**Pipe inspection crawler with camera**

**Who needs it, and why**
- City drainage departments and water utilities must survey their drains for cracks, roots and collapsed joints, without sending people in.
- They buy by open tender and keep machines for ten years or more, so price, repair with plain tools and spare parts all count.

**What it is**
- A self-propelled crawler, fed and controlled through a cable, that carries a lit camera along the pipe.

**Targets**
- Pass through bores from 350 mm; hold the camera on the pipe's axis in bores from 500 to 800 mm. Refitting on site with hand tools is allowed, in 15 minutes.
- See the whole wall, from straight ahead to square on, round and round without unwinding. Zoom, and a scale in the picture.
- At least 1,500 lm of its own light.
- 20 m/min on the level.
- Pull 100 N of cable on wet concrete; climb 30° on clean, dry concrete.
- If the supply fails on a 20° slope, creep at no more than 0.1 m/s.
- Survive a 500 N recovery pull on the cable.

**Limits**
- Go down a 600 mm manhole; at most 1 m long with the cable plugged in.
- At most 40 kg, for two people.
- IP68 at 10 m of water; sewage, grit, 0 to 40 °C.

**Must fit**
- Customers' reels and consoles: 300 m of 6 mm cable with a 14 Ω supply loop, an earth and a data pair; 300 V DC, isolated and monitored, 450 W. The stop button is on the console.

**Volume and cost**
- 200 a year.
- Works cost under €12,000; tooling under €20,000 in all.

**Our shop**
- A mid-sized machine builder with machining, sheet work, welding, printing and assembly, and regular suppliers of castings, forgings, mouldings, extrusions, gears, heat treatment, plating and circuit boards.

## Design

**1. What pipe, shaft and cable ask**

I estimate 33 kg on large wheels and 25 kg on small ones.
- A 30° ramp takes 33 × 9.81 × sin 30° = 162 N.
- The cable takes 100 N on wet concrete, where I assume a grip of 0.5.
- Water at 10 m presses with 1 bar.
- Recovery pulls 500 N through the tail.

**2. Two wheel sizes for one range of bores**

Wheels in a round pipe ride up its wall, so the camera's height must be worked out from there. The lift holds the camera 129 to 308 mm above the axle line.
- On 135 mm wheels that centres it in bores from about 435 to 770 mm, short of 800.
- On 224 mm tyres it does so from about 630 to 925 mm, but the crawler is then 426 mm wide and can't enter a 350 mm pipe.

So six small wheels stay on, and four pneumatic wheels go outboard on the end axles. Each is driven by three pins and held by one M5 screw.

**3. One motor a side, three axles**

Skid steering needs no steering gear. A 153 mm gearmotor is longer than the 122 mm hull is wide, so two lie lengthways, side by side, and bevel pairs turn the drive. A chain would need a tensioner and would take up its slack at each reversal. Nine equal spur gears a side, module 1.5 with 26 teeth, turn the axles the same way at a pitch of 156 mm.
- Needed per side, ramp and cable together: (162 + 100) × 0.112 / 2 = 14.7 N m. Given: 0.187 × 66 × 0.72 × 2 × 0.9 = 16 N m, peak 20.
- A spur tooth carries 20 / 0.0195 = 1,030 N at most, about 200 MPa at its root. The bevel pinion sees about 350 MPa, so that pair is case-hardened.
- The large wheel overhangs. Its outer bearing takes (175 − 20) / 47.5 = 3.3 times the wheel's load. That sets the 6904 there.

**4. Weight where it grips**

The hull is brass, about 10.8 kg. In aluminium it would weigh about 3.5 kg, and the crawler on small wheels 17.7 kg. That grips with 17.7 × 9.81 × 0.5 = 87 N, less than the cable's pull. Brass gives 123 N. It also takes up the motors' heat.

**5. A camera that rises and stays level**

A single arm would tip the camera by 46° over its travel and need another motor to correct it. A parallelogram of 280 mm arms and links keeps it level from 12° to 58°, a rise of 179 mm.
- Lowered, about 3.65 kg of head and 1 kg of arms take 11 N m. Two 40 N gas springs give 2 × 40 × 0.0785 = 6.3 N m of it.
- Motor and worm give 1.5 × 28 × 0.42 = 17.6 N m.
- The worm's lead angle is 4.8°, so it holds at rest without a brake; shaking is to be tested.

**6. Seeing the whole wall**

Roll without end and ±90° of tilt cover everything from ahead to square on. A cable loop would have to be unwound, so an eight-way slip ring sits in the roll spindle.
- Roll: with the mass 10 mm off the axis, 1.65 × 9.81 × 0.01 = 0.16 N m and seal drag; 0.54 is given.
- Tilt: 0.65 × 9.81 × 0.01 = 0.06 N m and seal drag; 0.35 is given.

Ten LEDs in a horseshoe lamp take 18 W; at 120 lm/W that is about 2,200 lm. Four more follow the view, and two lasers 62 mm apart give the scale.

**7. Keeping 10 m of water out**

Hull and deck form one sealed room, and the camera another. Both are filled with dry gas and have a pressure sensor that shows a leak. Carrier and lamp have neither. Most static joints have O-rings, and the lamp a flat gasket. Turning shafts have double-acting lip seals on ground tracks.

**8. Power and leads**

A bought, isolated converter makes 48 V. Two motors at 3.2 A take 307 W and the rest about 45 W, or some 390 W at an assumed 90% efficiency. The cable loses 14 × 1.4² = 27 W more, so the console gives about 420 W. When the supply fails, relays put a 5.6 Ω resistor across each motor. The lift's lead hangs free between two glands. The camera's loom passes through a hollow trunnion on the tilt axis.

**9. Getting a dead crawler back**

A collar behind the cable plug and two steel straps carry the pull past the socket to the tail housing. Each collar screw takes 250 N, 28 MPa in an M4, which yields above 200.

**How it is made**

The tooling limit rules out die casting at 200 a year.
- Hull: sand-cast near its shape with cores, impregnated, then milled at joints and bores.
- Lid, covers, deck, carrier, handles, lamp and camera housings: aluminium, milled from plate or block, with pocket corners that a cutter can leave.
- Axles and shafts: turned, hardened, and ground at bearings and seals.
- Spur gears of the drive: hobbed and hardened.
- Arms, links, straps and lamp plate: laser-cut; close and countersunk holes are drilled afterwards.
- Bevel guard and rotor driver: printed in PA12, as they carry almost nothing.
- Small tyres and cable boot: moulded rubber.
- Bought: motors, bevel pairs, worm wheel, bearings, seals, pneumatic wheels, converter, zoom camera, slip ring.

**Assembly and service**

1. Press bearings and gears on the shafts; slide these into the hull, then add bevel wheels, bulkhead and motors.
2. Close the side covers; fit converter, modem and tail.
3. Plug in the boards under the lid, whose leads reach 90 mm above its seat, and close it.
4. Screw the worm drive on the lid, plug in the deck's leads through a hatch, and lower the deck onto two dowels.
5. Add springs, arms, carrier, links and lamp.
6. Build the camera round its loom, plug it in and secure it with one M5 screw.
7. Mate the cable, screw on the side rails and handles, fit the wheels, fill with gas and immerse.

**Check against the brief**

- 350 mm bore: met; on small wheels, with the lift down, it clears even 300 mm by about 5 mm.
- Camera on axis, 500 to 800 mm: met, with a change of wheels.
- Refit in 15 minutes: to be tested; one M5 screw per large wheel.
- Zoom and scale: met (10x, two lasers). Whole wall: met with the lift low. Fully raised, the camera stands only 15 mm ahead of the nose, which, like the large front wheels, hides part of the wall from a square view; that part must be seen at a slant. The large wheels must therefore go on from 630 mm: up to 800 mm the lift then stays below 37°, which puts the camera at least 15 + 280 × (cos 37° − cos 58°) = 90 mm ahead of the nose and, as the tyres reach 58 mm past the nose, 32 mm ahead of them. The wall abreast of the camera is then clear. A wide picture still shows the tyres: 236 mm below the camera and 175 mm to its side, they begin arctan (32 / √(236² + 175²)) = 6° behind square.
- Light: about 2,200 lm by estimate; to be tested.
- Speed: met on flat ground and in wide pipes, with 37 m/min on large wheels and 22 on small ones. To be tested in a 350 mm pipe, where the domed small tyres touch at about 60 mm radius and give 20 with nothing to spare; if short, it needs faster motors.
- Cable pull: torque met, 100 × 0.112 / 2 = 5.6 of 16 N m a side; grip to be tested.
- 30° ramp: torque met, 162 × 0.112 / 2 = 9.1 of 16 N m a side. It needs a grip of 0.58, to be tested. With 100 N of cable too it needs 14.7 N m, still within 16, and a grip of 0.93, which is not sure; the buyer must say whether both apply. By estimate it tips near 45° with the camera up.
- Creep on 20°: about 0.05 m/s by estimate; to be tested. There is no holding brake, so the reel should hold the cable.
- Recovery pull: metal parts met in line; a steep pull, which bends the straps, is still to be calculated, and the cable's potting to be tested.
- Manhole: met; lowered, it measures 426 × 304 mm, 523 across the corners.
- Length: met; 901 mm with the lift down, and 918 as the camera tilts.
- Mass: 33 kg by estimate, to be weighed.
- IP68, sewage, grit and 0 to 40 °C: to be tested. Lip seals rated for 1 bar must be specified, as common ones take 0.5. The drive motors sit in a sealed hull, so long climbs on warm days are the case to watch; their safe running time must be worked out.
- Reel and console: about 420 W at the motors' rated current, which fits if the converter reaches (307 + 45) / (450 − 14 × 1.5²) = 84%, to be measured; short peaks can ask for more and are to be tested. At 20 N m a side they take (2 × 4 × 48 + 45) / 0.9 = 477 W even before the cable's loss, so the controller holds both motors' joint draw to ((450 − 14 × 1.5²) × 0.9 − 45) / 48 = 6.9 A, or less if the converter falls short of 90%; full peak torque on both sides at full speed is then lost. The hull is earthed and the stop button cuts every drive; the modem is to be tested over 300 m.
- Cost and tooling: not costed; quotes are needed before release. The sand-cast hull, cut and milled stock and bought wheels serve both.
- Repair: plain tools open the housings, but bearings and gears need a press; ten years' wear and spares remain to be planned.

Weak spots still open:
- A 50 mm drop puts an estimated 2.7 kN on a large wheel's outer bearing, and 100 mm uses up its static rating of 3.7 kN; it needs a larger bearing.
- Play of 0.08 mm in the arms' squares lets the camera shift by up to 2 × 0.08 / 9.92 × 280 = 4.5 mm near 42°, where the springs balance the head; the squares need clamping.

The lift has no slip clutch, so nobody may carry the crawler by its head. Two people carry it by handles on the hull. At the front the lowered lamp leaves a hand only 21 mm ahead of the nose, so the handles sit on the hull's sides, near the balance by estimate.
- Room: the grips stand 40 mm above the small tyres and 23 mm clear of the lift's arms. In a 350 mm bore they keep within about 90 mm of the pipe's axis.
- Strength: each takes 33 × 9.81 / 2 = 162 N, or 324 N with a jerk. Pulled 20° outward, it loads each of its two M4 screws with 324 × tan 20° × 81 / 3.4 / 2 = 1.4 kN, about 160 MPa; the screws must be A2-70, which yields at 450.

design.py (build123d, millimetres) builds the pieces and their assembly, and ends with product, the parts list, where each made piece names the folder of its shop programs. Its other words: bodies: what moves as one, the first standing still; joins: how the copies of a body hold; joints: a tree, each at 0 in the pose drawn; loops: pins that close a linkage; couples: gears, screws, belts and cables; rolls: how it runs on the floor; cables: drawn only; order: each copy with the way it comes from, and how far; show: about six seconds of the product at work; along: threaded on before the wire is fixed; yearly: how many are made in a year; spec: the ratings, loads, sizes and flows of such a product; drives: what moves each axis; tools: tool points with their payload. Part 1 of 5:

FILE: design.py
"""Tethered pipe inspection crawler: six-wheel skid-steer hull, four-bar lift, lamp and roll-and-tilt camera.

x is forward, y left, z up. Chassis heights are measured from the axle line.
"""

import math

from build123d import *


SIDES = (1, -1)  # left, right
UP, DOWN, FORE, AFT = (0, 0, 1), (0, 0, -1), (1, 0, 0), (-1, 0, 0)
SLANT = (math.sqrt(0.5), 0, math.sqrt(0.5))
PITCH = {1.6: 0.35, 2: 0.4, 2.5: 0.45, 3: 0.5, 4: 0.7, 5: 0.8, 6: 1, 8: 1.25, 12: 1.5, 24: 1.5}
CLEAR = {1.6: 1.8, 2: 2.4, 2.5: 2.9, 3: 3.4, 4: 4.5, 5: 5.5, 6: 6.6, 8: 9}
LEAD_IN, EDGE_BREAK = 0.5, 0.3
CROSS_HEAD = 6.3  # countersink for ISO 7046 M3
CORD, GROOVE_W, GROOVE_DEEP = 2, 2.7, 1.5  # static O-rings, squeezed 25%
FINE_CORD, FINE_GROOVE = 1, 0.75  # under the M12 glands
CORD_SUNK = GROOVE_DEEP / 2  # from the joint face to the cord's middle
SQUEEZED = 0.8  # flat gaskets are drawn free, in a recess of this share of their thickness
LAMP_GASKET_T = 2
LAMP_RECESS = SQUEEZED * LAMP_GASKET_T
CAMERA_CORD, CAMERA_GROOVE_W, CAMERA_GROOVE_DEEP = 1.5, 2.1, 1.1  # O-rings of the camera's housings, squeezed 27%
CAMERA_LAND = 1.8  # from the edge of a room to the middle of the cord round it
DOWEL_FIT = 0.02  # a dowel's hole is so much under size in the piece that keeps it, and so much over in the other

# Hull and lid
HULL_REAR, HULL_FRONT, HULL_Y, HULL_BOTTOM, DECK_Z = -196, 186, 61, -35, 49
LID_REAR, LID_FRONT, LID_SEAT, LID_UNDER = -178, 142, 41, 36
BAY_REAR, BAY_FRONT, BAY_Y, BAY_FLOOR, BAY_R = -139, 134, 44, -31, 11  # motor bay
LEDGE_Y, LEDGE_Z = 40, 22  # the bay's walls are thicker at the drive shafts
BELLY_Y, BELLY_Z = 40, -17  # reliefs under both ends
BELLY_BREAK_Y = BELLY_Y - 4.2  # the chamfer on a relief's edge stops short of its walls
LID_SCREWS = [(133 - 73 * k, s * 55) for k in range(5) for s in SIDES]
LID_TAIL_SCREWS = [(-171, s * 24.5) for s in SIDES]
FRONT_PORT_Z, REAR_PORT_Z, PORT_D = 17, 15, 25  # ways for the wires
SOCKET_SCREWS = [(s * 26, FRONT_PORT_Z + t * 21) for s in SIDES for t in SIDES]
FILL_VALVE, EARTH_Z, EARTH_WASHER_T, EARTH_LUG_T = (38, 29), -3.5, 0.4, 0.8
HATCH = (40, 104, 11.5)  # opening in the lid: the deck's leads plug in here, and the deck shares the hull's gas

# Side gear trains: nine equal gears a side, every fourth one on an axle
GEAR_M, GEAR_Z, GEAR_W = 1.5, 26, 10
STEP = GEAR_M * GEAR_Z
AXLES = (4 * STEP, 0, -4 * STEP)
END_AXLES = (AXLES[0], AXLES[2])
DRIVE_X = -2 * STEP  # two meshes from the rear axle, which does the work on a climb
IDLER_STEPS = (3, 2, 1, -1, -3)
CHAMBER_Y, CHAMBER_R, GEAR_Y = 50, 22.5, 51
DEEP_BEARING_Y, DRIVE_BEARING_Y, WALL_BEARING_Y, COVER_BEARING_Y = 15, 41, 45, 63
# A ball bearing's ring that turns under its load is pressed, and the other one slides
ON_JOURNAL, ON_SEAT, END_FLOAT = 0.005, 0.01, 0.1  # on the radius of a journal, on the diameter of a seat, along the shaft
JOURNAL, GEAR_JOURNAL, SEAL_TRACK = 15 / 2 + ON_JOURNAL, 20 / 2 + ON_JOURNAL, 9.99  # bearing and gear pass over the seal's track without touching it
GEAR_KEY_L = 12
GEAR_KEY_Y = COVER_BEARING_Y - END_FLOAT - GEAR_KEY_L / 2
COVER_L, COVER_H, COVER_T, COVER_BAND, COVER_BAND_T, COVER_BOSS_T = 370, 68, 5, 40, 10, 16.5
COVER_BOSS_R, DRIVE_BOSS_R, DRIVE_BOSS_T = 22, 19, 12  # behind the small wheels
COVER_SCREWS = [(-180 + 40 * k, t * 29.5) for k in range(10) for t in SIDES]
RAIL_Z, RAIL_SCREWS = 37.5, (-136, -39, 86)
HANDLE_X, HANDLE_HALF = (RAIL_SCREWS[1] + RAIL_SCREWS[2]) / 2, (RAIL_SCREWS[2] - RAIL_SCREWS[1]) / 2
HANDLE_T, HANDLE_H, HANDLE_GRIP, HANDLE_LEG, HANDLE_INSET = 6, 86, 16, 14, 4  # the legs pass behind the small wheels, the thicker grip over them

# Drive motors and bevel pairs
MOTOR_Y, MOTOR_PCD, MOTOR_L, MOTOR_PILOT, MOTOR_SHAFT_L = 21.5, 35, 153, 2, 24
BEVEL_M, BEVEL_PINION_Z, BEVEL_WHEEL_Z, BEVEL_FACE, BEVEL_BACK_Y = 1.5, 15, 30, 8, 39.5
BEVEL_HUB_L, BEVEL_KEY_L, BEVEL_SEAT = 22, 18, 5.99
BEVEL_KEY_Y = BEVEL_BACK_Y - BEVEL_HUB_L / 2
CIRCLIP_Y = BEVEL_BACK_Y - BEVEL_HUB_L - 1
PINION_SHOULDER, PINION_SPACER = 26, 8  # from the bevels' apex; between the pinion's two bearings
PINION_BEARINGS = (PINION_SHOULDER, PINION_SHOULDER + 7 + PINION_SPACER)
PINION_BACK = PINION_BEARINGS[1] + 7
MOTOR_FACE = DRIVE_X + PINION_BACK + MOTOR_PILOT
BULKHEAD_T, BULKHEAD_FOOT_Z, BULKHEAD_TOP = 25, -22, 21
BULKHEAD_REAR = MOTOR_FACE - BULKHEAD_T
BULKHEAD_SCREWS = [(x, s * 39.5) for x in (BULKHEAD_REAR + 5, MOTOR_FACE - 5) for s in SIDES]
BULKHEAD_DOWELS, MESH_SLIDE = [(BULKHEAD_REAR + 8, s * MOTOR_Y) for s in SIDES], 7.5
GUARD_REAR, GUARD_TOP, GUARD_WAIST, GUARD_T = DRIVE_X - 26, 25.8, 18.5, 1.5
GUARD_SCREWS = [(BULKHEAD_REAR + 6, 0), (MOTOR_FACE - 7, 0)]

# Wheels
TYRE_R, TYRE_Y, TYRE_LUGS, SIPE_W = 112, 175, 28, 3
RIM_R, RIM_W, RIM_T, RIM_PCD, RIM_BORE = 62.5, 26, 1.5, 62, 40
WHEEL_Y, WHEEL_R, WHEEL_W, WHEEL_LUGS = 78.5, 67.5, 35.5, 24
HUB_R, HUB_WEB = 40.5, 14.5
STUB_D, STUB_FILLET, KEY_SET_BACK = 16, 1, 5.1  # the keyseat keeps clear of the fillet at the stub's shoulder
STUB_R = STUB_D / 2 - 0.01
LOCK_Y, LOCK_R, LOCK_T, LOCK_SLEEVE = WHEEL_Y + HUB_WEB, 19, 4, 22  # the sleeve lies inside the hub adapter
LOCK_HOLES = [(14.5 * math.cos(a), 14.5 * math.sin(a)) for a in [math.radians(30 + 60 * k) for k in range(6)]]
ADAPTER_Y, ADAPTER_SEAT, ADAPTER_FLANGE, ADAPTER_PINS, ADAPTER_PIN_IN = LOCK_Y + LOCK_T, 20, 6, LOCK_HOLES[1::2], 8.2
ADAPTER_WEB = 3  # the end washer bears on it
SHORT_KEY_L, WHEEL_KEY_L = 8, 32  # on an end axle one key drives the small wheel and its lock
SHORT_KEY_Y, WHEEL_KEY_Y = (WHEEL_Y + KEY_SET_BACK + length / 2 for length in (SHORT_KEY_L, WHEEL_KEY_L))
VALVE_TEETH = (8, 11, 7, -5)  # where each big wheel stands, in teeth of its axle's gear

# Lift housing (deck) and nose
DECK_REAR, DECK_FRONT, DECK_Y, SPINE_Y = -194, 210, 28, 18
REAR_TOP, SPINE_TOP, SPINE_FRONT, SHOULDER_LOW, SHOULDER_TOP = 95, 91, 155, 61, 71
PAD_X, PAD_Y, PAD_R, PAD_TOP = 45, 14, 3, SPINE_TOP + 1
FLUTE_X, FLUTE_L, FLUTE_W, FLUTE_DEEP = -108, 80, 4, 1
HUMP_R, HUMP_BORE, TOWER_FRONT, DECK_ROOF = 27, 46, -40, 88
SLOPE_TOP = (-76, 110)
DECK_LEAD = (-66.5, 0, 100.5)
DECK_SCREWS = [(x, s * 24.5) for x in (173, 94, 14, -42) for s in SIDES]
DECK_FLANGE = 3
DECK_DOWELS, DECK_DOWEL_IN = [(-161, 0), (110, -24.5)], 5  # they centre the worm wheel over the lid's worm
DECK_DOWEL_ROOM, DOWEL_SLOT_L = DECK_DOWEL_IN + 0.5, 5  # the front one lies in a slot that points at the rear one
DECK_RING = (-153, 135, 19.5)  # O-ring under the deck
NOSE_REAR, NOSE_TOP, NOSE_R, DECK_WAY_Z = 188, 55, 27, 63
SPINE_EDGE, HUMP_NOTCH, HUMP_NOTCH_DEEP = 1, (30, 44), 10  # the notch runs between two angles
SPINE_CORNER, SHOULDER_REAR, PRY_X, PRY_NOTCH = 1.5, 30, -50.5, (4, 2, 4)  # a blade in the notch lifts the deck off its dowels
EDGE_BEVEL = 0.8  # on the deck's shoulders, the nose, the arms and the lamp's plate
REAR_CAMERA, REAR_CAMERA_L = (-9, 85), 14  # over the tow gear
NOSE_SCREWS = [(x, s * 20.5) for x in (191.5, 204.5) for s in SIDES]
CLEAT_X, CLEAT_T, CLEAT_HOLES, CLEAT_FOOT_Y = -187, 2, (68, 79), 38

# Lift: a parallelogram of black arms and lattice links
LIFT_L, LIFT_ANGLE, LIFT_LOW = 280, 58, 12
ARM_PIVOT, LINK_PIVOT = (-112, 101), (-56, 63)
LINK_Y, ARM_T, LINK_T, ARM_HUB_R, ARM_TIP_R, ARM_KNEE = 34, 6, 5, 23, 9, 100
ARM_SQUARE, WEB_T, WEB_SCREWS = 10, 2, (18, 139, 262)
SQUARE_PLAY = 0.08
ARM_TAPER = math.degrees(math.atan2(ARM_HUB_R - ARM_TIP_R, LIFT_L - ARM_KNEE))
SPRING_FOOT, SPRING_ON_ARM, SPRING_Y, SPRING_TUBE = (-17, 67), (248, 4), 26, 150
BRACKET_X, BRACKET_Y, BRACKET_HOLES = -28.5, 22, (66, 75.5, 85)
WORM_M, WORM_WHEEL_Z, WORM_HELIX, WORM_CENTRES, WORM_L = 1.5, 28, 4.8, 30, 24
WORM_LEAD = math.pi * WORM_M / math.cos(math.radians(WORM_HELIX))
WORM_R = WORM_CENTRES - WORM_WHEEL_Z * WORM_LEAD / (2 * math.pi)
WORM_Z, WORM_SPAN, LIFT_MOTOR_FACE, LIFT_KEY_L = ARM_PIVOT[1] - WORM_CENTRES, 20, -51, 22
LIFT_JOURNAL = 15 / 2 - ON_JOURNAL
BLOCK_R, BLOCK_T, BLOCK_FOOT, BLOCK_FOOT_T, BLOCK_BOLT, BLOCK_SCREW_Y = 16.5, 11, 9, 7, 4.2, 12
BLOCK_XS = [ARM_PIVOT[0] + s * (WORM_SPAN - BLOCK_BOLT) for s in SIDES]
MOUNT_T, MOUNT_TOP, MOUNT_SUNK = 10, 11.5, 2.2
MOUNT_X, DECK_ROOM_REAR = LIFT_MOTOR_FACE - MOUNT_T / 2, ARM_PIVOT[0] - WORM_SPAN - BLOCK_T - 5
CAP_Y, CAP_RING = 14, 7  # inner face of the lift shaft's bearing caps, and their O-ring groove from it
CAP_FLANGE = 2
THRUST_PLAY = 0.3  # a side, with room for the nickel on deck and cap
THRUST_Y = DECK_Y + CAP_FLANGE + THRUST_PLAY  # a thrust washer fills the gap from here to each arm
LINK_WASHER_T, LINK_SHOULDER = 3.1, 8
LINK_PLAY = 0.4  # along a shoulder screw or pivot bolt: more than the thickness of a link's or arm's plate scatters
BUSH_PRESS, BUSH_PLAY = 0.06, 0.08  # on the diameter; a bush's bore closes by as much as it is pressed


def swung(pivot, u, v=0.0):
    """A point of a lift link, u along it and v toward its back, as (x, z) on the chassis."""
    c, s = math.cos(math.radians(LIFT_ANGLE)), math.sin(math.radians(LIFT_ANGLE))
    return pivot[0] + u * c - v * s, pivot[1] + u * s + v * c


ARM_TOP, LINK_TOP, SPRING_TOP = swung(ARM_PIVOT, LIFT_L), swung(LINK_PIVOT, LIFT_L), swung(ARM_PIVOT, *SPRING_ON_ARM)
SPRING_ANGLE = math.degrees(math.atan2(SPRING_TOP[1] - SPRING_FOOT[1], SPRING_TOP[0] - SPRING_FOOT[0]))

# Carrier and lamp, measured from the camera axis at the lamp's back
HEAD_X, HEAD_Z = 106, 308
EAR, LOWER_EAR = (ARM_TOP[0] - HEAD_X, ARM_TOP[1] - HEAD_Z), (LINK_TOP[0] - HEAD_X, LINK_TOP[1] - HEAD_Z)
CARRIER_REAR, CARRIER_BOTTOM, CARRIER_TOP, CARRIER_COVER_REAR, CARRIER_COVER_T = -80, -21, 29, -60, 15
CARRIER_STEP_X, CARRIER_STEP_T, CARRIER_STEP_EDGE = -25.5, 8.5, 1  # ahead of its plate the cover is lower
CARRIER_POCKET = (-52, -28, 16)  # room for the wires
LEAD_PLUG, LEAD_PLUG_AT = (7, 5, 16), (-40, -13.5, -4)  # the lift's lead ends in it
CARRIER_SCREWS = [(x, s * 23.5) for x in (-55, -22) for s in SIDES]
CARRIER_LEAD, CARRIER_SIDE_SCREW, LOCK_X, PLUG_D = (-71, 0, -12), (-74.5, -14.5), -8, 30
PLUG_NOSE_D, PLUG_STEP, PLUG_DEEP = 28, 12, 20  # the plug's rear ring is the smaller, so it passes the lock screw's hole untouched
TOP_PLATE, TOP_PLATE_X = (32, 38, 3), -43
TOP_PLATE_SCREWS = [(s * 10, t * 13) for s in SIDES for t in SIDES]
LAMP_T, LAMP_PLATE_T, LAMP_TOP, LAMP_BOTTOM, LAMP_FLOOR = 19.5, 5, 35, -93, 5.5
LAMP_SHOULDER_T, LAMP_HORN_R = 12, 22  # ahead of its square shoulders the lamp's horns are round
LAMP_LAND = 2  # the gasket bears only on a narrow land round the lens room
LENSES = [(s * y, z) for y, z in ((70, 7), (73, -22), (65, -48), (44, -67), (15, -76)) for s in SIDES]
LAMP_PLATE_SCREWS = [(s * y, z) for y, z in ((58, 23), (82, -38), (33, -83), (46, -20)) for s in SIDES] + [(0, -24)]  # the last is behind the collar
LAMP_SCREWS = [(s * 21, z) for z in (-14, 20) for s in SIDES]
LAMP_WAY = (12, -16.5)  # for the lamp's lead
ARCH_X, ARCH_T, ARCH_Y, ARCH_H, ARCH_FOOT = 4, 8, 50, 28, 4
ARCH_SCREWS = [s * y for y in (24, 40) for s in SIDES]

# Camera, measured from the back of its body; the tilt module from the tilt axis
CAMERA_X = 34
BODY_R, BODY_Y, BACK_T, BODY_FRONT, BODY_SLOPE, BODY_FLOOR = 47, 30, 4, 41, 14, 34
BODY_TOP, BACK_EDGE = 45, 1.5  # the barrel has a flat above and below, and its rear edge is bevelled
BODY_ROOM = (42, 46, 4.5)
SPIGOT_R, ROTOR_FLATS, ROTOR_END, DRIVER_X, DRIVER_T, DRIVER_ANGLE = 19, 3, 20, 17.5, 2, -45  # the roll collar's spigot, and the fork on it that turns the slip ring
BACK_DOWELS, CHEEK_DOWELS, DOWEL_IN = [(0, t * 38) for t in SIDES], [(21, t * 24) for t in SIDES], 4.5
ROLL_SHOULDER, SNAP_W, SNAP_D = -4, 1.3, 33  # a snap ring between the roll bearings takes a knock on the camera's nose
ROLL_BEARINGS = (ROLL_SHOULDER, ROLL_SHOULDER + 7 + SNAP_W)
ROLL_GEAR_X, ROLL_JOURNAL, TILT_JOURNAL = ROLL_BEARINGS[1] + 7, 20 / 2 - ON_JOURNAL, 12 / 2 - ON_JOURNAL
COLLAR_RING_R, WAY_RING_R = 22, 6.5  # O-rings under the collar and the cheeks
CHEEK_Y, CHEEK_FLAT_Y, CHEEK_TIP_Y, CHEEK_KINK, CHEEK_TIP = 46, 42, 36, 106, 125
CHEEK_SCREWS = [(x, t * 30) for x in (10, 32) for t in SIDES]
CAP_X, FILL_PORT, BLIND_PLUG, GALLERY_Y, GALLERY_Z, CROSS_WAY = 47, (17, -11), (23, 5), 37, 14, (16, 12)
WAY_D, HOLLOW_END = 7, 41  # the module loom is threaded through with its round plug on
COLLAR_SCREWS = [(26.5, 0), (-26.5, 0), (0, 28), (0, -28)]
FINE_M, ROLL_GEAR_Z, ROLL_PINION_Z, TILT_GEAR_Z, TILT_PINION_Z = 0.5, 54, 18, 70, 18
ROLL_CENTRES, TILT_CENTRES = FINE_M * (ROLL_GEAR_Z + ROLL_PINION_Z) / 2, FINE_M * (TILT_GEAR_Z + TILT_PINION_Z) / 2
ROLL_ANGLE, TILT_ANGLE = 60, -72
ROLL_AT = (ROLL_CENTRES * math.cos(math.radians(ROLL_ANGLE)), ROLL_CENTRES * math.sin(math.radians(ROLL_ANGLE)))
TILT_AT = (TILT_CENTRES * math.cos(math.radians(TILT_ANGLE)), TILT_CENTRES * math.sin(math.radians(TILT_ANGLE)))
TILT_X, SHELL_R, SHELL_Y, SHELL_INNER_Y, SHELL_FRONT, CROWN_R, BEZEL_T = 85, 43, 29.5, 22.5, 23.5, 47, 14
ROOM_REAR, ROOM_FRONT, ROOM_Z, ROOM_CORNERS = -25.5, 15.5, 27, (14, 6.5)
ROOM_BAY_R, ROOM_BAY_BLEND = 18.3, 8  # the room's front wall bows round the tilt gear
SHELL_FLANGE, COVER_FRONT = 4, 19  # the cover ends behind the shell's flange, so that the bezel seals on one unbroken face
SHELL_SCREWS = [(16, 29.5), (16, -29.5), (-30, 0)]
SHELL_DOWELS, SHELL_DOWEL_D = [(0, t * 32) for t in SIDES], 2.5
TRUNNION_D, TRUNNION_FLAT, TRUNNION_END, TRUNNION_SCREW_Y, TILT_GEAR_Y = 11.5, 4.75, 36.5, 33.5, (19.2, 22)
TILT_SEAT = 17.98  # it alone holds a 6701 and its seal
SENSOR_WAY, LIGHT_WAY_Z = (-3, 23), 22.5  # in the sled for the tilt sensor's lead, and in the shell for the LED strips'
ZOOM_REAR, ZOOM_FRONT, ZOOM_Z = -25, 8, 14.5
SLED_Y, SLED_T, SLED_POSTS, ZOOM_SCREWS = 15.5, 1.5, [(11.5, 19), (-19, 18.5), (-8, -18.5)], [(-18, 8), (3, -8)]
SLED_PLAY = 0.06  # all round, in the shell's room
BEZEL_SCREWS = [(s * 26, t * 13) for s in SIDES for t in SIDES]
STRIP_Z, LASER_Z, BEZEL_BOSS_R, BEZEL_BOSS_T, BEZEL_WING = 25.5, 31, 25, 1, 33
HEAD_LEDS = [(s * 20, t * STRIP_Z) for s in SIDES for t in SIDES]
LASER_WINDOW, LASER_WINDOW_SUNK, BEZEL_SCREW_SUNK = (6, 1), 2, 2

# Tail
TAIL_L, TAIL_Y, TAIL_BOTTOM, TAIL_TOP, TETHER_Z = 50, 26, -16, 46, 5
TAIL_SCREWS = [(s * 21, z) for s in SIDES for z in (-11, 35)]
TOW_X, TOW_T, STRAP_T, STRAP_HOLES = -346, 14, 3, (-220, -236, -353)
ROD_D, ROD_BEND_R = 8, 12
ROD_PATH = [(-184, 71), (-200, 71), (-316, 40), (-332, 24), (-355, 24)]
BOOT_L, TETHER_D = 150, 6

# Boards
PCB_T, BOARD_Z = 1.6, 33  # the hull's boards hang from the lid, parts down
DRIVE_BOARD, DRIVE_BOARD_X, DRIVE_BOARD_HOLES = (120, 72), -68, [(s * 55, t * 31) for s in SIDES for t in SIDES]
CONTROL_BOARD, CONTROL_BOARD_X, CONTROL_BOARD_HOLES = (110, 56), 71, [(s * 50, t * 23) for s in SIDES for t in SIDES]
PLUGS = {  # x and y on the chassis
    "inlet": (-112, -20), "left motor": (-15, 19.5), "right motor": (-15, -19.5), "drive link": (-21, 0), "control link": (25, 0), "modem": (42, -24), "front socket": (114, 0),
    "lift motor": (51, 0), "lift sensor": (66, 5.5), "rear camera": (66, -6), "head": (80, 4), "lamp": (80, -6.5),
    "left brake": (-20.2, 31.2), "right brake": (-20.2, -31.2), "dump": (-113, -31.5), "left encoder": (-12, 6.5), "right encoder": (-12, -6.5),
}
DUMP_RESISTOR, DUMP_AT, BRAKE_RESISTOR, BRAKE_AT, RESISTOR_HOLE = (21, 16, 5), (4, 0), (16, 10, 3.2), (12, 34), 5  # TO-247 and TO-220, screwed under the lid, which cools them
MODULE_BOARD, MODULE_BOARD_X, MODULE_BOARD_HOLES = (22, 30), -3, [(1.4, -11), (-7, 11)]
MODULE_SCREWS = [(MODULE_BOARD_X + x, y) for x, y in MODULE_BOARD_HOLES]
MODULE_PLUGS = {"loom": (3, 0), "zoom": (-9, -11.5), "tilt motor": (-9, -4.5), "tilt sensor": (-3, 11.5), "upper lights": (4.5, 6.5), "lower lights": (3.5, 12)}  # x and y in the module
LOOM_PLUG, LOOM_SOCKET, LOOM_PLUG_IN = (5.02, 8), (7, 7, 6.6), 3
CONVERTER, CONVERTER_X = (32, 58, 13), BAY_REAR + 17
CAMERA_BOARD, CAMERA_BOARD_Z, CAMERA_BOARD_HOLES = (38, 29), -7, [(s * 15.5, -10.5) for s in SIDES]
LED_STRIP = (49, 9)
STRIP_POCKET = (LED_STRIP[0] + 2, LED_STRIP[1] + 1, 2.7)
HANGERS = [(DRIVE_BOARD_X + x, y) for x, y in DRIVE_BOARD_HOLES] + [(CONTROL_BOARD_X + x, y) for x, y in CONTROL_BOARD_HOLES]
RESISTOR_SCREWS = [(DUMP_AT[0], DUMP_AT[1] + RESISTOR_HOLE)] + [(BRAKE_AT[0] + RESISTOR_HOLE, s * BRAKE_AT[1]) for s in SIDES]

HOLES, PROFILES = [], []  # holes and lathe profiles are listed as they are drawn


# ---------------------------------------------------------------- features


def at_x(x):
    return Plane.YZ.offset(x)


def at_y(y):
    return Plane.XZ.offset(-y)


def at_z(z):
    return Plane.XY.offset(z)


def inward(s):
    return (0, -s, 0)


def block(x0, x1, y0, y1, z0, z1, r=0, mode=Mode.ADD):
    """A pad or pocket between limits, its upright corners rounded by r."""
    with BuildSketch(at_z(z0)) as plan:
        with Locations(((x0 + x1) / 2, (y0 + y1) / 2)):
            RectangleRounded(abs(x1 - x0), abs(y1 - y0), r) if r else Rectangle(abs(x1 - x0), abs(y1 - y0))
    extrude(plan.sketch, z1 - z0, mode=mode)


def outline(points, plane=Plane.XY):
    with BuildSketch(plane) as shape:
        with BuildLine():
            Polyline(*points, close=True)
        make_face()
    return shape.sketch


def turned(profile, mode=Mode.ADD):
    """Revolves a half section, given as (radius, z), about z."""
    PROFILES.append(profile)
    revolve(outline(profile, Plane.XZ), Axis.Z, mode=mode)


def sleeve(bore, outside, z0, z1, edge=0.0):
    """Half section of a ring, its corners broken by edge."""
    a, b, c = bore / 2, outside / 2, edge
    if not c:
        return [(a, z0), (b, z0), (b, z1), (a, z1)]
    return [(a + c, z0), (b - c, z0), (b, z0 + c), (b, z1 - c), (b - c, z1), (a + c, z1), (a, z1 - c), (a, z0 + c)]


def sink(section, points, along, **sizes):
    HOLES.extend(dict(at=tuple(p), along=tuple(along), **sizes) for p in points)
    tool = Solid.revolve(Face(Wire.make_polygon([(r, 0, z) for r, z in section])), 360, Axis.Z)
    add([tool.moved(Plane(origin=p, z_dir=along).location) for p in points], mode=Mode.SUBTRACT)


def point_of(d, angle=140):
    """Height of a drill's point."""
    return d / 2 / math.tan(math.radians(angle / 2))


def drilled(points, along, d, depth, through=True, counterbore=None, countersink=None, ream=False, clear=0.0, point=140):
    """Drilled holes; clear is how far the wall stands above the point that is given."""
    r = d / 2
    mouth = [(r, -clear)]
    if counterbore:
        mouth = [(counterbore[0] / 2, -clear), (counterbore[0] / 2, counterbore[1]), (r, counterbore[1])]
    if countersink:
        mouth = [(countersink / 2, 0), (r, countersink / 2 - r)]
    section = [(0, -clear), *mouth, (r, depth), (0, depth + (0 if through else point_of(d, point)))]
    sink(section, points, along, kind="ream" if ream else "drill", d=d, depth=depth, through=through, counterbore=counterbore, countersink=countersink, clear=clear)


def reamed(points, along, d, depth, lead=0.3):
    """Blind holes for dowels and pilots; the drill goes deeper than the reamer."""
    r, core, below = d / 2, round(d - 0.2, 1), depth + 0.6
    mouth = [(r + lead, 0), (r, lead)] if lead else [(r, 0)]
    section = [(0, 0), *mouth, (r, depth), (core / 2, depth), (core / 2, below), (0, below + point_of(core))]
    sink(section, points, along, kind="ream", d=d, depth=depth, through=False, below=below, countersink=round(d + 2 * lead, 1) if lead else None)


def tapped(points, along, d, depth, through=False):
    """Threads at their major diameter; a blind one has its tapping hole below it."""
    core, below = round(d - PITCH[d], 2 if d < 3 else 1), round(depth + 1.5 * PITCH[d] + 0.1, 2)
    end = [(0, depth)] if through else [(core / 2, depth), (core / 2, below), (0, below + point_of(core))]
    sink([(0, 0), (d / 2, 0), (d / 2, depth), *end], points, along, kind="tap", d=d, depth=depth, through=through, core=core, below=below)


def seats(points, along, d, depth, lead=LEAD_IN, through=False):
    """Bored H7 seats with a flat floor and a lead-in."""
    mouth = [(d / 2 + lead, 0), (d / 2, lead)] if lead else [(d / 2, 0)]
    sink([(0, 0), *mouth, (d / 2, depth), (0, depth)], points, along, kind="seat", d=d, depth=depth, through=through, lead=lead)


def break_edges(faces):
    """Chamfers the outlines of faces that a hand meets."""
    chamfer([edge for face in faces for edge in face.outer_wire().edges()], EDGE_BREAK)


def ring_groove(plane, length, width, r):
    """O-ring groove on a rounded rectangle, sunk behind the plane."""
    with BuildSketch(plane) as groove:
        RectangleRounded(length + GROOVE_W, width + GROOVE_W, r + GROOVE_W / 2)
        RectangleRounded(length - GROOVE_W, width - GROOVE_W, r - GROOVE_W / 2, mode=Mode.SUBTRACT)
    extrude(groove.sketch, -GROOVE_DEEP, mode=Mode.SUBTRACT)


def round_groove(plane, r):
    with BuildSketch(plane) as groove:
        Circle(r + GROOVE_W / 2)
        Circle(r - GROOVE_W / 2, mode=Mode.SUBTRACT)
    extrude(groove.sketch, -GROOVE_DEEP, mode=Mode.SUBTRACT)


def camera_groove(plane, course):
    """O-ring groove along the outline of a sketch, sunk behind the plane."""
    with BuildSketch(plane) as groove:
        for side, mode in ((1, Mode.ADD), (-1, Mode.SUBTRACT)):
            make_face(course.wire().offset_2d(side * CAMERA_GROOVE_W / 2).edges(), mode=mode)
    extrude(groove.sketch, CAMERA_GROOVE_DEEP, dir=-plane.z_dir, mode=Mode.SUBTRACT)


def cord_groove(r, z):
    """Corners of an O-ring groove in a turned outside, from z upward."""
    return [(r, z), (r - GROOVE_DEEP, z), (r - GROOVE_DEEP, z + GROOVE_W), (r, z + GROOVE_W)]


KEYS = {12: (4, 2.5, 1.8), 15: (5, 3, 2.3), 16: (5, 1.9, 1.2), 20: (6, 3.5, 2.8)}  # DIN 6885, on 16 its low form: width, depth in the shaft, depth in the hub
KEYSEAT_R = 1.6  # the keys are square-ended and bear over their whole length; the cutter runs on past them


def keyseat(d, z, length):
    width, deep, _ = KEYS[d]
    with BuildSketch(at_x(d / 2 - deep)) as seat:
        with Locations((0, z)):
            RectangleRounded(width, length + 2 * KEYSEAT_R, KEYSEAT_R)
    extrude(seat.sketch, d / 2, mode=Mode.SUBTRACT)


def keyway(d, z0, z1):
    width, _, deep = KEYS[d]
    block(0, d / 2 + deep, -width / 2, width / 2, z0, z1, mode=Mode.SUBTRACT)


def flank(module, teeth, backlash, helix=0.0):
    """Points (radius, half angle) up one involute flank, from root to tip."""
    across = module / math.cos(math.radians(helix))
    pressure = math.atan(math.tan(math.radians(20)) * across / module)
    pitch = across * teeth / 2
    base, root, tip = pitch * math.cos(pressure), pitch - 1.25 * module, pitch + module
    involute = lambda a: math.tan(a) - a
    half = lambda r: (math.pi * across / 2 - backlash) / (2 * pitch) + involute(pressure) - involute(math.acos(min(base / r, 1)))
    start = max(base, root)
    return [(r, half(r)) for r in ([root] if root < base else []) + [start, (start + tip) / 2, tip]]


def gear_face(module, teeth, backlash, helix=0.0):
    """Outline of a gear with a tooth on +x."""
    side, edges = flank(module, teeth, backlash, helix), []
    spot = lambda r, a: Vector(r * math.cos(a), r * math.sin(a))
    for k in range(teeth):
        mid, pitch = 2 * math.pi * k / teeth, 2 * math.pi / teeth
        rise, fall = [spot(r, mid - a) for r, a in side], [spot(r, mid + a) for r, a in side]
        edges += [Edge.make_three_point_arc(*rise[-3:]), Edge.make_line(rise[-1], fall[-1]), Edge.make_three_point_arc(*fall[-3:])]
        edges.append(Edge.make_line(fall[0], spot(side[0][0], mid + pitch - side[0][1])))
        if len(side) > 3:
            edges += [Edge.make_line(*rise[:2]), Edge.make_line(*fall[:2])]
    face = Face(Wire(edges))
    return face if face.normal_at().Z > 0 else -face


def cut_teeth(module, teeth, backlash, z0, z1):
    """Cuts spur teeth in the blank between two heights."""
    with BuildSketch(at_z(z0)) as gaps:
        Circle(module * (teeth / 2 + 2))
        add(gear_face(module, teeth, backlash), mode=Mode.SUBTRACT)
    extrude(gaps.sketch, z1 - z0, mode=Mode.SUBTRACT)


# ---------------------------------------------------------------- hull and drive


def make_hull():
    with BuildPart() as hull:
        block(HULL_REAR, HULL_FRONT, -HULL_Y, HULL_Y, HULL_BOTTOM, DECK_Z)
        block(LID_REAR, LID_FRONT, -HULL_Y, HULL_Y, LID_SEAT, DECK_Z, mode=Mode.SUBTRACT)
        block(BAY_REAR, BAY_FRONT, -BAY_Y, BAY_Y, LEDGE_Z, LID_SEAT, BAY_R, Mode.SUBTRACT)
        for x0, x1, y in ((BULKHEAD_REAR - 9, BAY_FRONT, BAY_Y), (BAY_REAR, MOTOR_FACE, LEDGE_Y)):
            block(x0, x1, -y, y, BULKHEAD_FOOT_Z, LEDGE_Z, BAY_R, Mode.SUBTRACT)
        for x0, x1, y in ((MOTOR_FACE + 2, BAY_FRONT, BAY_Y), (BAY_REAR, BULKHEAD_REAR, LEDGE_Y)):  # a rib is left under the bulkhead
            block(x0, x1, -y, y, BAY_FLOOR, BULKHEAD_FOOT_Z, BAY_R, Mode.SUBTRACT)
        for x0, x1 in ((HULL_REAR - 20, BAY_REAR - 4), (BAY_FRONT + 4, HULL_FRONT + 20)):
            block(x0, x1, -BELLY_Y, BELLY_Y, HULL_BOTTOM, BELLY_Z, BAY_R, Mode.SUBTRACT)
        chamfer([edge for edge in hull.edges().filter_by(Axis.Z).filter_by_position(Axis.Y, -BELLY_Y - 0.1, BELLY_Y + 0.1) if not HULL_REAR + 0.1 < edge.center().X < HULL_FRONT - 0.1], EDGE_BREAK)
        break_edges([face for axis in (Axis.Y, Axis.Z) for end in (0, -1) for face in hull.faces().filter_by(axis).group_by(axis)[end]])
        with BuildSketch(Plane.XZ):
            with Locations((HULL_REAR, BELLY_Z), (HULL_FRONT, BELLY_Z)):
                RegularPolygon(EDGE_BREAK, 4)
        extrude(amount=BELLY_BREAK_Y, both=True, mode=Mode.SUBTRACT)
        for s in SIDES:
            with BuildSketch(at_y(s * HULL_Y)):
                SlotCenterToCenter(AXLES[0] - AXLES[2], 2 * CHAMBER_R)
            extrude(amount=HULL_Y - CHAMBER_Y, dir=inward(s), mode=Mode.SUBTRACT)
            seats([(x, s * CHAMBER_Y, 0) for x in END_AXLES], inward(s), 28 + ON_SEAT, CHAMBER_Y - DEEP_BEARING_Y)
            seats([(x, s * DEEP_BEARING_Y, 0) for x in END_AXLES], inward(s), 23, 1, 0)
            seats([(DRIVE_X, s * CHAMBER_Y, 0)], inward(s), 37 + ON_SEAT, CHAMBER_Y - DRIVE_BEARING_Y)
            seats([(DRIVE_X, s * DRIVE_BEARING_Y, 0)], inward(s), 32, DRIVE_BEARING_Y - LEDGE_Y, 0, through=True)
            seats([(0, s * CHAMBER_Y, 0)], inward(s), 24 + ON_SEAT, CHAMBER_Y - WALL_BEARING_Y)
            drilled([(0, s * WALL_BEARING_Y, 0)], inward(s), 20, WALL_BEARING_Y - BAY_Y)
            drilled([(k * STEP, s * CHAMBER_Y, 0) for k in IDLER_STEPS], inward(s), 9.97, CHAMBER_Y - LEDGE_Y, ream=True)
            tapped([(x, s * HULL_Y, z) for x, z in COVER_SCREWS], inward(s), 4, 9)
            tapped([(x, s * HULL_Y, RAIL_Z) for x in RAIL_SCREWS], inward(s), 4, 9)
            for y, z, d in ((49, 26, 4.5), (45, -5, 8), (33, -8, 4.5)):  # holes for front attachments
                drilled([(HULL_FRONT, s * y, z)], AFT, d, 5, through=False)
        tapped([(x, y, LID_SEAT) for x, y in LID_SCREWS + LID_TAIL_SCREWS], DOWN, 4, 7.2)
        tapped([(x, y, DECK_Z) for x, y in DECK_SCREWS if x > LID_FRONT] + [(CLEAT_X, s * CLEAT_FOOT_Y, DECK_Z) for s in SIDES], DOWN, 4, 9)
        tapped([(x, y, BULKHEAD_FOOT_Z) for x, y in BULKHEAD_SCREWS], DOWN, 4, 9)
        reamed([(x, y, BULKHEAD_FOOT_Z) for x, y in BULKHEAD_DOWELS], DOWN, 6 - DOWEL_FIT, 8)
        drilled([(HULL_FRONT, 0, FRONT_PORT_Z)], AFT, PORT_D, HULL_FRONT - BAY_FRONT, countersink=PORT_D + 3, ream=True)
        tapped([(HULL_FRONT, y, z) for y, z in SOCKET_SCREWS], AFT, 3, 7.5)
        drilled([(HULL_REAR, 0, REAR_PORT_Z)], FORE, PORT_D, BAY_REAR - HULL_REAR)
        tapped([(HULL_REAR, y, z) for y, z in TAIL_SCREWS], FORE, 4, 9)
        tapped([(HULL_REAR, 0, EARTH_Z)], FORE, 3, 7)
        tapped([(HULL_REAR, *FILL_VALVE)], FORE, 8, 10)
        drilled([(HULL_REAR, *FILL_VALVE)], FORE, 6, BAY_REAR - HULL_REAR + 4)
    return hull.part


LID_RING = (BAY_FRONT - BAY_REAR + 7, 2 * BAY_Y + 7, BAY_R + 3.5)
BAY_X = (BAY_REAR + BAY_FRONT) / 2


def make_lid():
    with BuildPart() as lid:
        block(LID_REAR + 0.2, LID_FRONT - 0.2, -HULL_Y, HULL_Y, LID_SEAT, DECK_Z)
        chamfer(lid.edges().filter_by(Axis.X).group_by(Axis.Z)[-1], 3)
        block(BAY_REAR + 0.2, BAY_FRONT - 0.2, 0.2 - BAY_Y, BAY_Y - 0.2, LID_UNDER, LID_SEAT, BAY_R)
        block(*HATCH[:2], -HATCH[2], HATCH[2], LID_UNDER, DECK_Z, 6.5, Mode.SUBTRACT)
        ring_groove(Plane((BAY_X, 0, LID_SEAT), FORE, DOWN), *LID_RING)
        for x, y in LID_SCREWS:  # scallops for the heads
            block(x - 4.5, x + 4.5, y - math.copysign(4.5, y), y + math.copysign(15, y), DECK_Z - 4, DECK_Z, 4.4, Mode.SUBTRACT)
        chamfer([edge for edge in lid.faces().sort_by(Axis.Z)[-1].outer_wire().edges() if edge not in lid.edges().filter_by(Axis.X)], EDGE_BREAK)
        drilled([(x, y, DECK_Z - 4) for x, y in LID_SCREWS], DOWN, CLEAR[4], DECK_Z - 4 - LID_SEAT)
        drilled([(x, y, DECK_Z) for x, y in LID_TAIL_SCREWS], DOWN, CLEAR[4], DECK_Z - LID_SEAT)
        tapped([(x, y, DECK_Z) for x, y in DECK_SCREWS if x < LID_FRONT] + [(x, s * BLOCK_SCREW_Y, DECK_Z) for x in (*BLOCK_XS, MOUNT_X) for s in SIDES], DOWN, 4, 9.5)
        drilled([(x, 0, DECK_Z) for x in BLOCK_XS], DOWN, 5, 7.5, through=False)
        reamed([(x, y, DECK_Z) for x, y in DECK_DOWELS], DOWN, 4 - DOWEL_FIT, DECK_DOWEL_IN)
        tapped([(x, y, LID_UNDER) for x, y in HANGERS + RESISTOR_SCREWS], UP, 3, 7.5)
    return lid.part


def make_side_cover():
    """Its joint face lies on z = 0; turned over it fits the other side."""
    seat = COVER_BEARING_Y - HULL_Y + END_FLOAT
    with BuildPart() as cover:
        block(-COVER_L / 2, COVER_L / 2, -COVER_H / 2, COVER_H / 2, 0, COVER_T, 4)
        break_edges(cover.faces().filter_by(Axis.Z))
        with BuildSketch():
            SlotCenterToCenter(AXLES[0] - AXLES[2], COVER_BAND)
        extrude(amount=COVER_BAND_T)
        with BuildSketch():
            with Locations(*[(x, 0) for x in AXLES]):
                Circle(COVER_BOSS_R)
        extrude(amount=COVER_BOSS_T)
        break_edges(cover.faces().group_by(Axis.Z)[-1])
        with BuildSketch():
            with Locations((DRIVE_X, 0)):
                Circle(DRIVE_BOSS_R)
        extrude(amount=DRIVE_BOSS_T)
        with BuildSketch():
            SlotCenterToCenter(AXLES[0] - AXLES[2], 2 * CHAMBER_R + 2 + 2 * GROOVE_W)
            SlotCenterToCenter(AXLES[0] - AXLES[2], 2 * CHAMBER_R + 2, mode=Mode.SUBTRACT)
        extrude(amount=GROOVE_DEEP, mode=Mode.SUBTRACT)
        with BuildSketch():
            SlotCenterToCenter(AXLES[0] - AXLES[2], 2 * CHAMBER_R)
        extrude(amount=1, mode=Mode.SUBTRACT)
        seats([(x, 0, 1) for x in AXLES], UP, 37 + ON_SEAT, seat + 8)
        seats([(x, 0, seat + 9) for x in AXLES], UP, 30, COVER_BOSS_T - seat - 9, 0, through=True)
        seats([(DRIVE_X, 0, 1)], UP, 32 + ON_SEAT, seat + 6)
        seats([(DRIVE_X, 0, seat + 7)], UP, 27, 0.6, 0)
        seats([(k * STEP, 0, 1) for k in IDLER_STEPS], UP, 10.03, 6)
        drilled([(x, y, 0) for x, y in COVER_SCREWS], UP, CLEAR[4], COVER_T)
    return cover.part


def make_side_rail():
    with BuildPart() as rail:
        block(RAIL_SCREWS[0] - 7, RAIL_SCREWS[-1] + 6, -3.4, 3.4, 0, 6)
        drilled([(x, 0, 6) for x in RAIL_SCREWS], DOWN, 4.2, 6)
    return rail.part


def make_carrying_handle():
    """Its legs lie on the side rail at y = 0, and its screws on z = 0."""
    half, under = HANDLE_HALF + HANDLE_LEG / 2, HANDLE_H - HANDLE_GRIP
    with BuildPart() as handle:
        with BuildSketch(at_y(-HANDLE_INSET)):
            with Locations((0, -3.4)):
                Rectangle(2 * half, HANDLE_H + 3.4, align=(Align.CENTER, Align.MIN))
            with Locations((0, under)):
                RectangleRounded(2 * HANDLE_HALF - HANDLE_LEG, 2 * under, 8, align=(Align.CENTER, Align.MAX), mode=Mode.SUBTRACT)
        extrude(amount=HANDLE_GRIP, dir=inward(-1))
        for y0, y1 in ((-HANDLE_INSET - 1, 0), (HANDLE_T, HANDLE_GRIP)):
            block(-half - 1, half + 1, y0, y1, -5, under - HANDLE_GRIP, mode=Mode.SUBTRACT)
        chamfer([edge for end in (0, -1) for edge in handle.faces().sort_by(Axis.Y)[end].edges()], 3)
        drilled([(s * HANDLE_HALF, HANDLE_T, 0) for s in SIDES], inward(1), CLEAR[4], HANDLE_T)
    return handle.part


TRACK_Y, DEEP_SHOULDER_Y, DRIVE_SHAFT_END = COVER_BEARING_Y + 9.2, DEEP_BEARING_Y + 10, COVER_BEARING_Y + 7


def axle_blank(inboard, end):
    """An axle, given its profile as far as the gear seat; its stub runs into the shoulder with a fillet."""
    turned([*inboard, (GEAR_JOURNAL, GEAR_Y), (GEAR_JOURNAL, TRACK_Y), (SEAL_TRACK, TRACK_Y), (SEAL_TRACK, WHEEL_Y - 0.6), (9.8, WHEEL_Y), (STUB_R, WHEEL_Y), (STUB_R, end - 0.5), (STUB_D / 2 - 0.5, end), (0, end)])
    fillet(edges().filter_by(GeomType.CIRCLE).filter_by_position(Axis.Z, WHEEL_Y - 0.1, WHEEL_Y + 0.1).sort_by(SortBy.RADIUS)[0], STUB_FILLET)
    keyseat(20, GEAR_KEY_Y, GEAR_KEY_L)


def make_end_axle():
    end = ADAPTER_Y + ADAPTER_SEAT - 0.6
    with BuildPart() as axle:
        axle_blank([(0, DEEP_BEARING_Y), (7, DEEP_BEARING_Y), (JOURNAL, DEEP_BEARING_Y + 0.5), (JOURNAL, DEEP_SHOULDER_Y), (9, DEEP_SHOULDER_Y), (11.5, GEAR_Y - 6), (11.5, GEAR_Y)], end)
        keyseat(STUB_D, WHEEL_KEY_Y, WHEEL_KEY_L)
        tapped([(0, 0, end)], DOWN, 5, 14.5)
    return axle.part


def make_middle_axle():
    end = LOCK_Y - 0.5
    with BuildPart() as axle:
        axle_blank([(0, WALL_BEARING_Y), (7, WALL_BEARING_Y), (JOURNAL, WALL_BEARING_Y + 0.5), (JOURNAL, CHAMBER_Y), (8.7, CHAMBER_Y), (9, CHAMBER_Y + 0.3), (11, CHAMBER_Y + 0.3), (11, GEAR_Y)], end)
        keyseat(STUB_D, SHORT_KEY_Y, SHORT_KEY_L)
        tapped([(0, 0, end)], DOWN, 5, 10)
    return axle.part


def make_drive_shaft():
    start, end, groove = CIRCLIP_Y - 2.5, DRIVE_SHAFT_END, CIRCLIP_Y - 0.1
    with BuildPart() as shaft:
        turned([(0, start), (5.5, start), (BEVEL_SEAT, start + 0.5), (BEVEL_SEAT, groove), (5.75, groove), (5.75, groove + 1.1), (BEVEL_SEAT, groove + 1.1), (BEVEL_SEAT, BEVEL_BACK_Y), (9.7, BEVEL_BACK_Y), (GEAR_JOURNAL, BEVEL_BACK_Y + 0.3), (GEAR_JOURNAL, CHAMBER_Y), (11.5, CHAMBER_Y), (11.5, GEAR_Y), (GEAR_JOURNAL, GEAR_Y), (GEAR_JOURNAL, end - 0.5), (9.5, end), (0, end)])
        keyseat(20, GEAR_KEY_Y, GEAR_KEY_L)
        keyseat(12, BEVEL_KEY_Y, BEVEL_KEY_L)
    return shaft.part


GEAR_BACKLASH, GEAR_HUB, GEAR_BORE, IDLER_BOSS = 0.1, COVER_BEARING_Y - GEAR_Y, 19.99, 0.9
IDLER_BORE = 13.98  # 14 N6: it holds the needle bearing's drawn cup, and brings it to size


def make_axle_gear():
    """Keyed and pressed on, so that reversing can't hammer the key."""
    tip = GEAR_M * (GEAR_Z / 2 + 1)
    with BuildPart() as gear:
        turned([(10.3, 0), (tip, 0), (tip, GEAR_W), (11.5, GEAR_W), (11.5, GEAR_HUB), (GEAR_BORE / 2, GEAR_HUB), (GEAR_BORE / 2, 0.3)])
        cut_teeth(GEAR_M, GEAR_Z, GEAR_BACKLASH, 0, GEAR_W)
        keyway(20, 0, GEAR_HUB)
    return gear.part


def make_idler_gear():
    """Bored for a needle bearing HK 1010; a boss at each end keeps the teeth off the walls."""
    tip, low, high = GEAR_M * (GEAR_Z / 2 + 1), -IDLER_BOSS, GEAR_W + IDLER_BOSS
    with BuildPart() as gear:
        turned([(7.4, low), (10, low), (10, 0), (tip, 0), (tip, GEAR_W), (10, GEAR_W), (10, high), (7.4, high), (IDLER_BORE / 2, high - 0.4), (IDLER_BORE / 2, low + 0.4)])
        cut_teeth(GEAR_M, GEAR_Z, GEAR_BACKLASH, 0, GEAR_W)
    return gear.part


def make_motor_bulkhead():
    """Each bore holds a bevel pinion's two bearings and its motor's pilot. It slides into mesh until its slots stop on the hull's dowels."""
    bolts = [(MOTOR_FACE, s * MOTOR_Y + MOTOR_PCD / 2 * math.cos(a), MOTOR_PCD / 2 * math.sin(a)) for s in SIDES for a in [math.radians(45 + 90 * k) for k in range(4)]]
    deep = PINION_BACK + MOTOR_PILOT - PINION_SHOULDER + END_FLOAT
    with BuildPart() as bulkhead:
        block(BULKHEAD_REAR, MOTOR_FACE, 0.5 - BAY_Y, BAY_Y - 0.5, BULKHEAD_FOOT_Z, BULKHEAD_TOP)
        seats([(MOTOR_FACE, s * MOTOR_Y, 0) for s in SIDES], AFT, 28 + ON_SEAT, deep)
        seats([(MOTOR_FACE - deep, s * MOTOR_Y, 0) for s in SIDES], AFT, 26, BULKHEAD_T - deep, 0, through=True)
        drilled(bolts, AFT, CLEAR[4], BULKHEAD_T)
        with BuildSketch(at_z(BULKHEAD_FOOT_Z)):
            for x, y in BULKHEAD_DOWELS:
                SlotCenterPoint((BULKHEAD_REAR, y), (x, y), 6 + DOWEL_FIT)
        extrude(amount=4.5, mode=Mode.SUBTRACT)
        drilled([(x, y, BULKHEAD_TOP) for x, y in BULKHEAD_SCREWS], DOWN, CLEAR[4], BULKHEAD_TOP - BULKHEAD_FOOT_Z)
        tapped([(x, y, BULKHEAD_TOP) for x, y in GUARD_SCREWS], DOWN, 3, 6)
    return bulkhead.part


def make_pinion_spacer():
    """Between the outer rings: it passes the pinion's thrust on to the motor's pilot."""
    with BuildPart() as spacer:
        turned(sleeve(24, 27.9, 0, PINION_SPACER))
    return spacer.part


def guard_section(x, half):
    return outline([*half, *[(-y, z) for y, z in reversed(half)]], at_x(x))

def make_bevel_guard():
    """Keeps the leads out of the bevel pairs, and their grease off the boards. Its low waist leaves room for the drive board's capacitors."""
    t, skirt, roof = GUARD_T, LEDGE_Y - 0.4, BAY_Y - 0.4
    outside = [(skirt, BULKHEAD_FOOT_Z), (skirt, LEDGE_Z + 0.4), (roof, LEDGE_Z + 0.4), (roof, GUARD_TOP), (27.5, GUARD_TOP), (25, GUARD_WAIST)]
    inside = [(roof - t, BULKHEAD_FOOT_Z), (roof - t, GUARD_TOP - t), (28.6, GUARD_TOP - t), (26.1, GUARD_WAIST - t)]
    front = BULKHEAD_REAR - 0.3
    with BuildPart() as guard:
        extrude(guard_section(GUARD_REAR, outside), front - GUARD_REAR, dir=FORE)
        extrude(guard_section(GUARD_REAR + t, inside), front - GUARD_REAR, dir=FORE, mode=Mode.SUBTRACT)
        extrude(guard_section(front, [(skirt, GUARD_WAIST - t + 0.4), (skirt, LEDGE_Z + 0.4), (roof, LEDGE_Z + 0.4), (roof, GUARD_TOP), (27.5, GUARD_TOP), (26.4, BULKHEAD_TOP + t)]), t, dir=AFT)
        block(front - t, MOTOR_FACE - 2, -6, 6, BULKHEAD_TOP, BULKHEAD_TOP + t)
        drilled([(x, y, BULKHEAD_TOP) for x, y in GUARD_SCREWS], UP, CLEAR[3], t)
    return guard.part


def bevel_teeth(teeth, mate):
    """Teeth of a straight bevel gear whose apex is the origin; returns the root cone's heel and toe."""
    cone = math.atan2(teeth, mate)
    reach = BEVEL_M * teeth / 2 / math.sin(cone)
    virtual, toe = teeth / math.cos(cone), 1 - BEVEL_FACE / reach
    side = flank(BEVEL_M, virtual, 0.14)
    side = [(side[0][0] - 0.4, side[0][1]), *side[-3:]]

    def spot(r, a):
        up = r * math.cos(a) - BEVEL_M * virtual / 2
        return Vector(reach * math.sin(cone) + up * math.cos(cone), r * math.sin(a), reach * math.cos(cone) - up * math.sin(cone))

    heel = [spot(r, -a) for r, a in side] + [spot(r, a) for r, a in reversed(side)]
    tooth = Solid.make_loft([Wire.make_polygon([p * k for p in heel]) for k in (0.995, toe + 0.005)], True)
    add([tooth.rotate(Axis.Z, 360 * k / teeth) for k in range(teeth)])
    root = spot(BEVEL_M * (virtual / 2 - 1.25), 0)
    return (root.X, root.Z), (root.X * toe, root.Z * toe)


def make_bevel_wheel():
    back = BEVEL_BACK_Y - MOTOR_Y
    with BuildPart() as wheel:
        heel, toe = bevel_teeth(BEVEL_WHEEL_Z, BEVEL_PINION_Z)
        turned([(6, back - BEVEL_HUB_L), (10.5, back - BEVEL_HUB_L), (10.5, toe[1]), toe, heel, (heel[0] - 1.5, heel[1] + 3), (12, heel[1] + 3), (12, back), (6, back)])
        keyway(12, back - BEVEL_HUB_L, back)
    return wheel.part


def make_bevel_pinion():
    """Its shank runs in two bearings of its own; the motor's shaft slides in it and gives only torque."""
    with BuildPart() as pinion:
        heel, toe = bevel_teeth(BEVEL_PINION_Z, BEVEL_WHEEL_Z)
        turned([(0, toe[1]), toe, heel, (9, heel[1] + 0.5), (9, PINION_SHOULDER), (JOURNAL, PINION_SHOULDER), (JOURNAL, PINION_BACK - 0.4), (7.1, PINION_BACK), (0, PINION_BACK)])
        with BuildSketch(at_z(PINION_BACK)):
            flatted(10.04, 9.04)
        extrude(amount=MOTOR_PILOT - MOTOR_SHAFT_L - 0.5, mode=Mode.SUBTRACT)
    return pinion.part


def flatted(d, across):
    """Section of a shaft with one flat, on +x."""
    Circle(d / 2)
    with Locations((across, 0)):
        Rectangle(d, d, mode=Mode.SUBTRACT)


def make_drive_motor():
    """Planetary gearhead, 150 W motor and encoder; the face is z = 0."""
    with BuildPart() as motor:
        turned([(5.1, 0), (11, 0), (11, MOTOR_PILOT), (13.99, MOTOR_PILOT), (13.99, 0), (21, 0), (21, -70), (20, -70), (20, -141), (15, -141), (15, -MOTOR_L), (0, -MOTOR_L), (0, -10), (5.1, -10)])
        with PolarLocations(MOTOR_PCD / 2, 4, 45):
            Cylinder(2, 20, mode=Mode.SUBTRACT)
    return motor.part


def motor_shaft(d, across, inside, length):
    with BuildPart() as shaft:
        turned(sleeve(0, d, -inside, 2))
        with BuildSketch(at_z(2)):
            flatted(d, across)
        extrude(amount=length - 2)
    return shaft.part


# ---------------------------------------------------------------- wheels


def make_wheel_hub():
    mouth = STUB_FILLET + 0.1
    with BuildPart() as hub:
        turned([(STUB_D / 2 + mouth, 0), (HUB_R, 0), (HUB_R, WHEEL_W), (HUB_R - 2, WHEEL_W), (27, HUB_WEB + 3), (24, HUB_WEB), (STUB_D / 2, HUB_WEB), (STUB_D / 2, mouth)])
        keyway(STUB_D, 0, HUB_WEB)
    return hub.part


def make_wheel_tyre():
    """Solid tyre, domed to run on the wall of a pipe."""

    def section(less, inner):
        with BuildSketch(Plane.XZ) as half:
            with BuildLine():
                Polyline((WHEEL_R - 18 - less, WHEEL_W), (inner, WHEEL_W), (inner, 0), (WHEEL_R - less, 0), (WHEEL_R - less - 0.2, 8))
                RadiusArc((WHEEL_R - less - 0.2, 8), (WHEEL_R - 18 - less, WHEEL_W), -36)
            make_face()
        return half.sketch

    with BuildPart() as lug:
        revolve(section(0, HUB_R + 2), Axis.Z, 360 / WHEEL_LUGS - 4)
    with BuildPart() as tyre:
        revolve(section(4.5, HUB_R), Axis.Z)
        with PolarLocations(0, WHEEL_LUGS):
            add(lug.part)
    return tyre.part


def make_wheel_lock():
    with BuildPart() as disc:
        turned([(CLEAR[5] / 2, 0), (LOCK_R, 0), (LOCK_R, LOCK_T - 0.5), (LOCK_R - 0.5, LOCK_T), (CLEAR[5] / 2, LOCK_T)])
        drilled([(x, y, LOCK_T) for x, y in LOCK_HOLES], DOWN, 4.1, LOCK_T)
    return disc.part


def make_end_wheel_lock():
    """Its sleeve fills the stub, so the end washer holds the small wheel with or without a big one; its holes drive the adapter."""
    r, end = LOCK_SLEEVE / 2 - 0.02, LOCK_T + ADAPTER_SEAT - END_FLOAT
    with BuildPart() as lock:
        turned([(STUB_D / 2 + 0.3, 0), (LOCK_R, 0), (LOCK_R, LOCK_T - 0.5), (LOCK_R - 0.5, LOCK_T), (r, LOCK_T), (r, end - 0.5), (r - 0.5, end), (STUB_D / 2, end), (STUB_D / 2, 0.3)])
        keyway(STUB_D, 0, end)
        drilled([(x, y, 0) for x, y in LOCK_HOLES], UP, 4.1, LOCK_T)
    return lock.part


ADAPTER_FACE = TYRE_Y - RIM_T - ADAPTER_Y
RIM_BOLTS = [(RIM_PCD / 2 * math.cos(a), RIM_PCD / 2 * math.sin(a)) for a in [math.radians(45 + 90 * k) for k in range(4)]]


def make_hub_adapter():
    back, pilot = ADAPTER_FACE - ADAPTER_FLANGE, RIM_BORE / 2 - 0.1
    with BuildPart() as adapter:
        turned([(LOCK_SLEEVE / 2 + 0.5, 0), (17.5, 0), (18, 0.5), (18, back - 4), (21, back - 1), (21, back), (43, back), (43.5, back + 0.5), (43.5, ADAPTER_FACE), (pilot, ADAPTER_FACE), (pilot, ADAPTER_FACE + 5), (15.5, ADAPTER_FACE + 8), (12.5, ADAPTER_FACE + 8), (12, ADAPTER_FACE + 7.5), (12, ADAPTER_SEAT + ADAPTER_WEB), (5, ADAPTER_SEAT + ADAPTER_WEB), (5, ADAPTER_SEAT), (LOCK_SLEEVE / 2, ADAPTER_SEAT), (LOCK_SLEEVE / 2, 0.5)])
        reamed([(x, y, 0) for x, y in ADAPTER_PINS], UP, 4 - DOWEL_FIT, ADAPTER_PIN_IN)
        drilled([(x, y, ADAPTER_FACE) for x, y in RIM_BOLTS], DOWN, CLEAR[8], ADAPTER_FLANGE)
    return adapter.part


def make_rim():
    """Pressed 4 inch split rim: two halves, web to web on z = 0."""
    t = RIM_T
    with BuildPart() as rim:
        with BuildSketch(Plane.XZ):
            with BuildLine():
                FilletPolyline((RIM_BORE / 2, 0), (49, 0), (51, RIM_W - 4), (RIM_R - 3, RIM_W - 3), (RIM_R, RIM_W - 1), radius=2.5)
                FilletPolyline((RIM_BORE / 2, t), (49 - t, t), (51 - t, RIM_W - 4 + t), (RIM_R - 3.5, RIM_W - 3 + t), (RIM_R - 0.8, RIM_W + 0.3), radius=3)
                Line((RIM_BORE / 2, 0), (RIM_BORE / 2, t))
                Line((RIM_R, RIM_W - 1), (RIM_R - 0.8, RIM_W + 0.3))
            make_face()
        revolve(axis=Axis.Z)
        mirror(about=Plane.XY)
        drilled([(x, y, -t) for x, y in RIM_BOLTS], UP, CLEAR[8], 2 * t)
        drilled([(44, 0, 8.5)], FORE, 7.2, 10)
    return rim.part
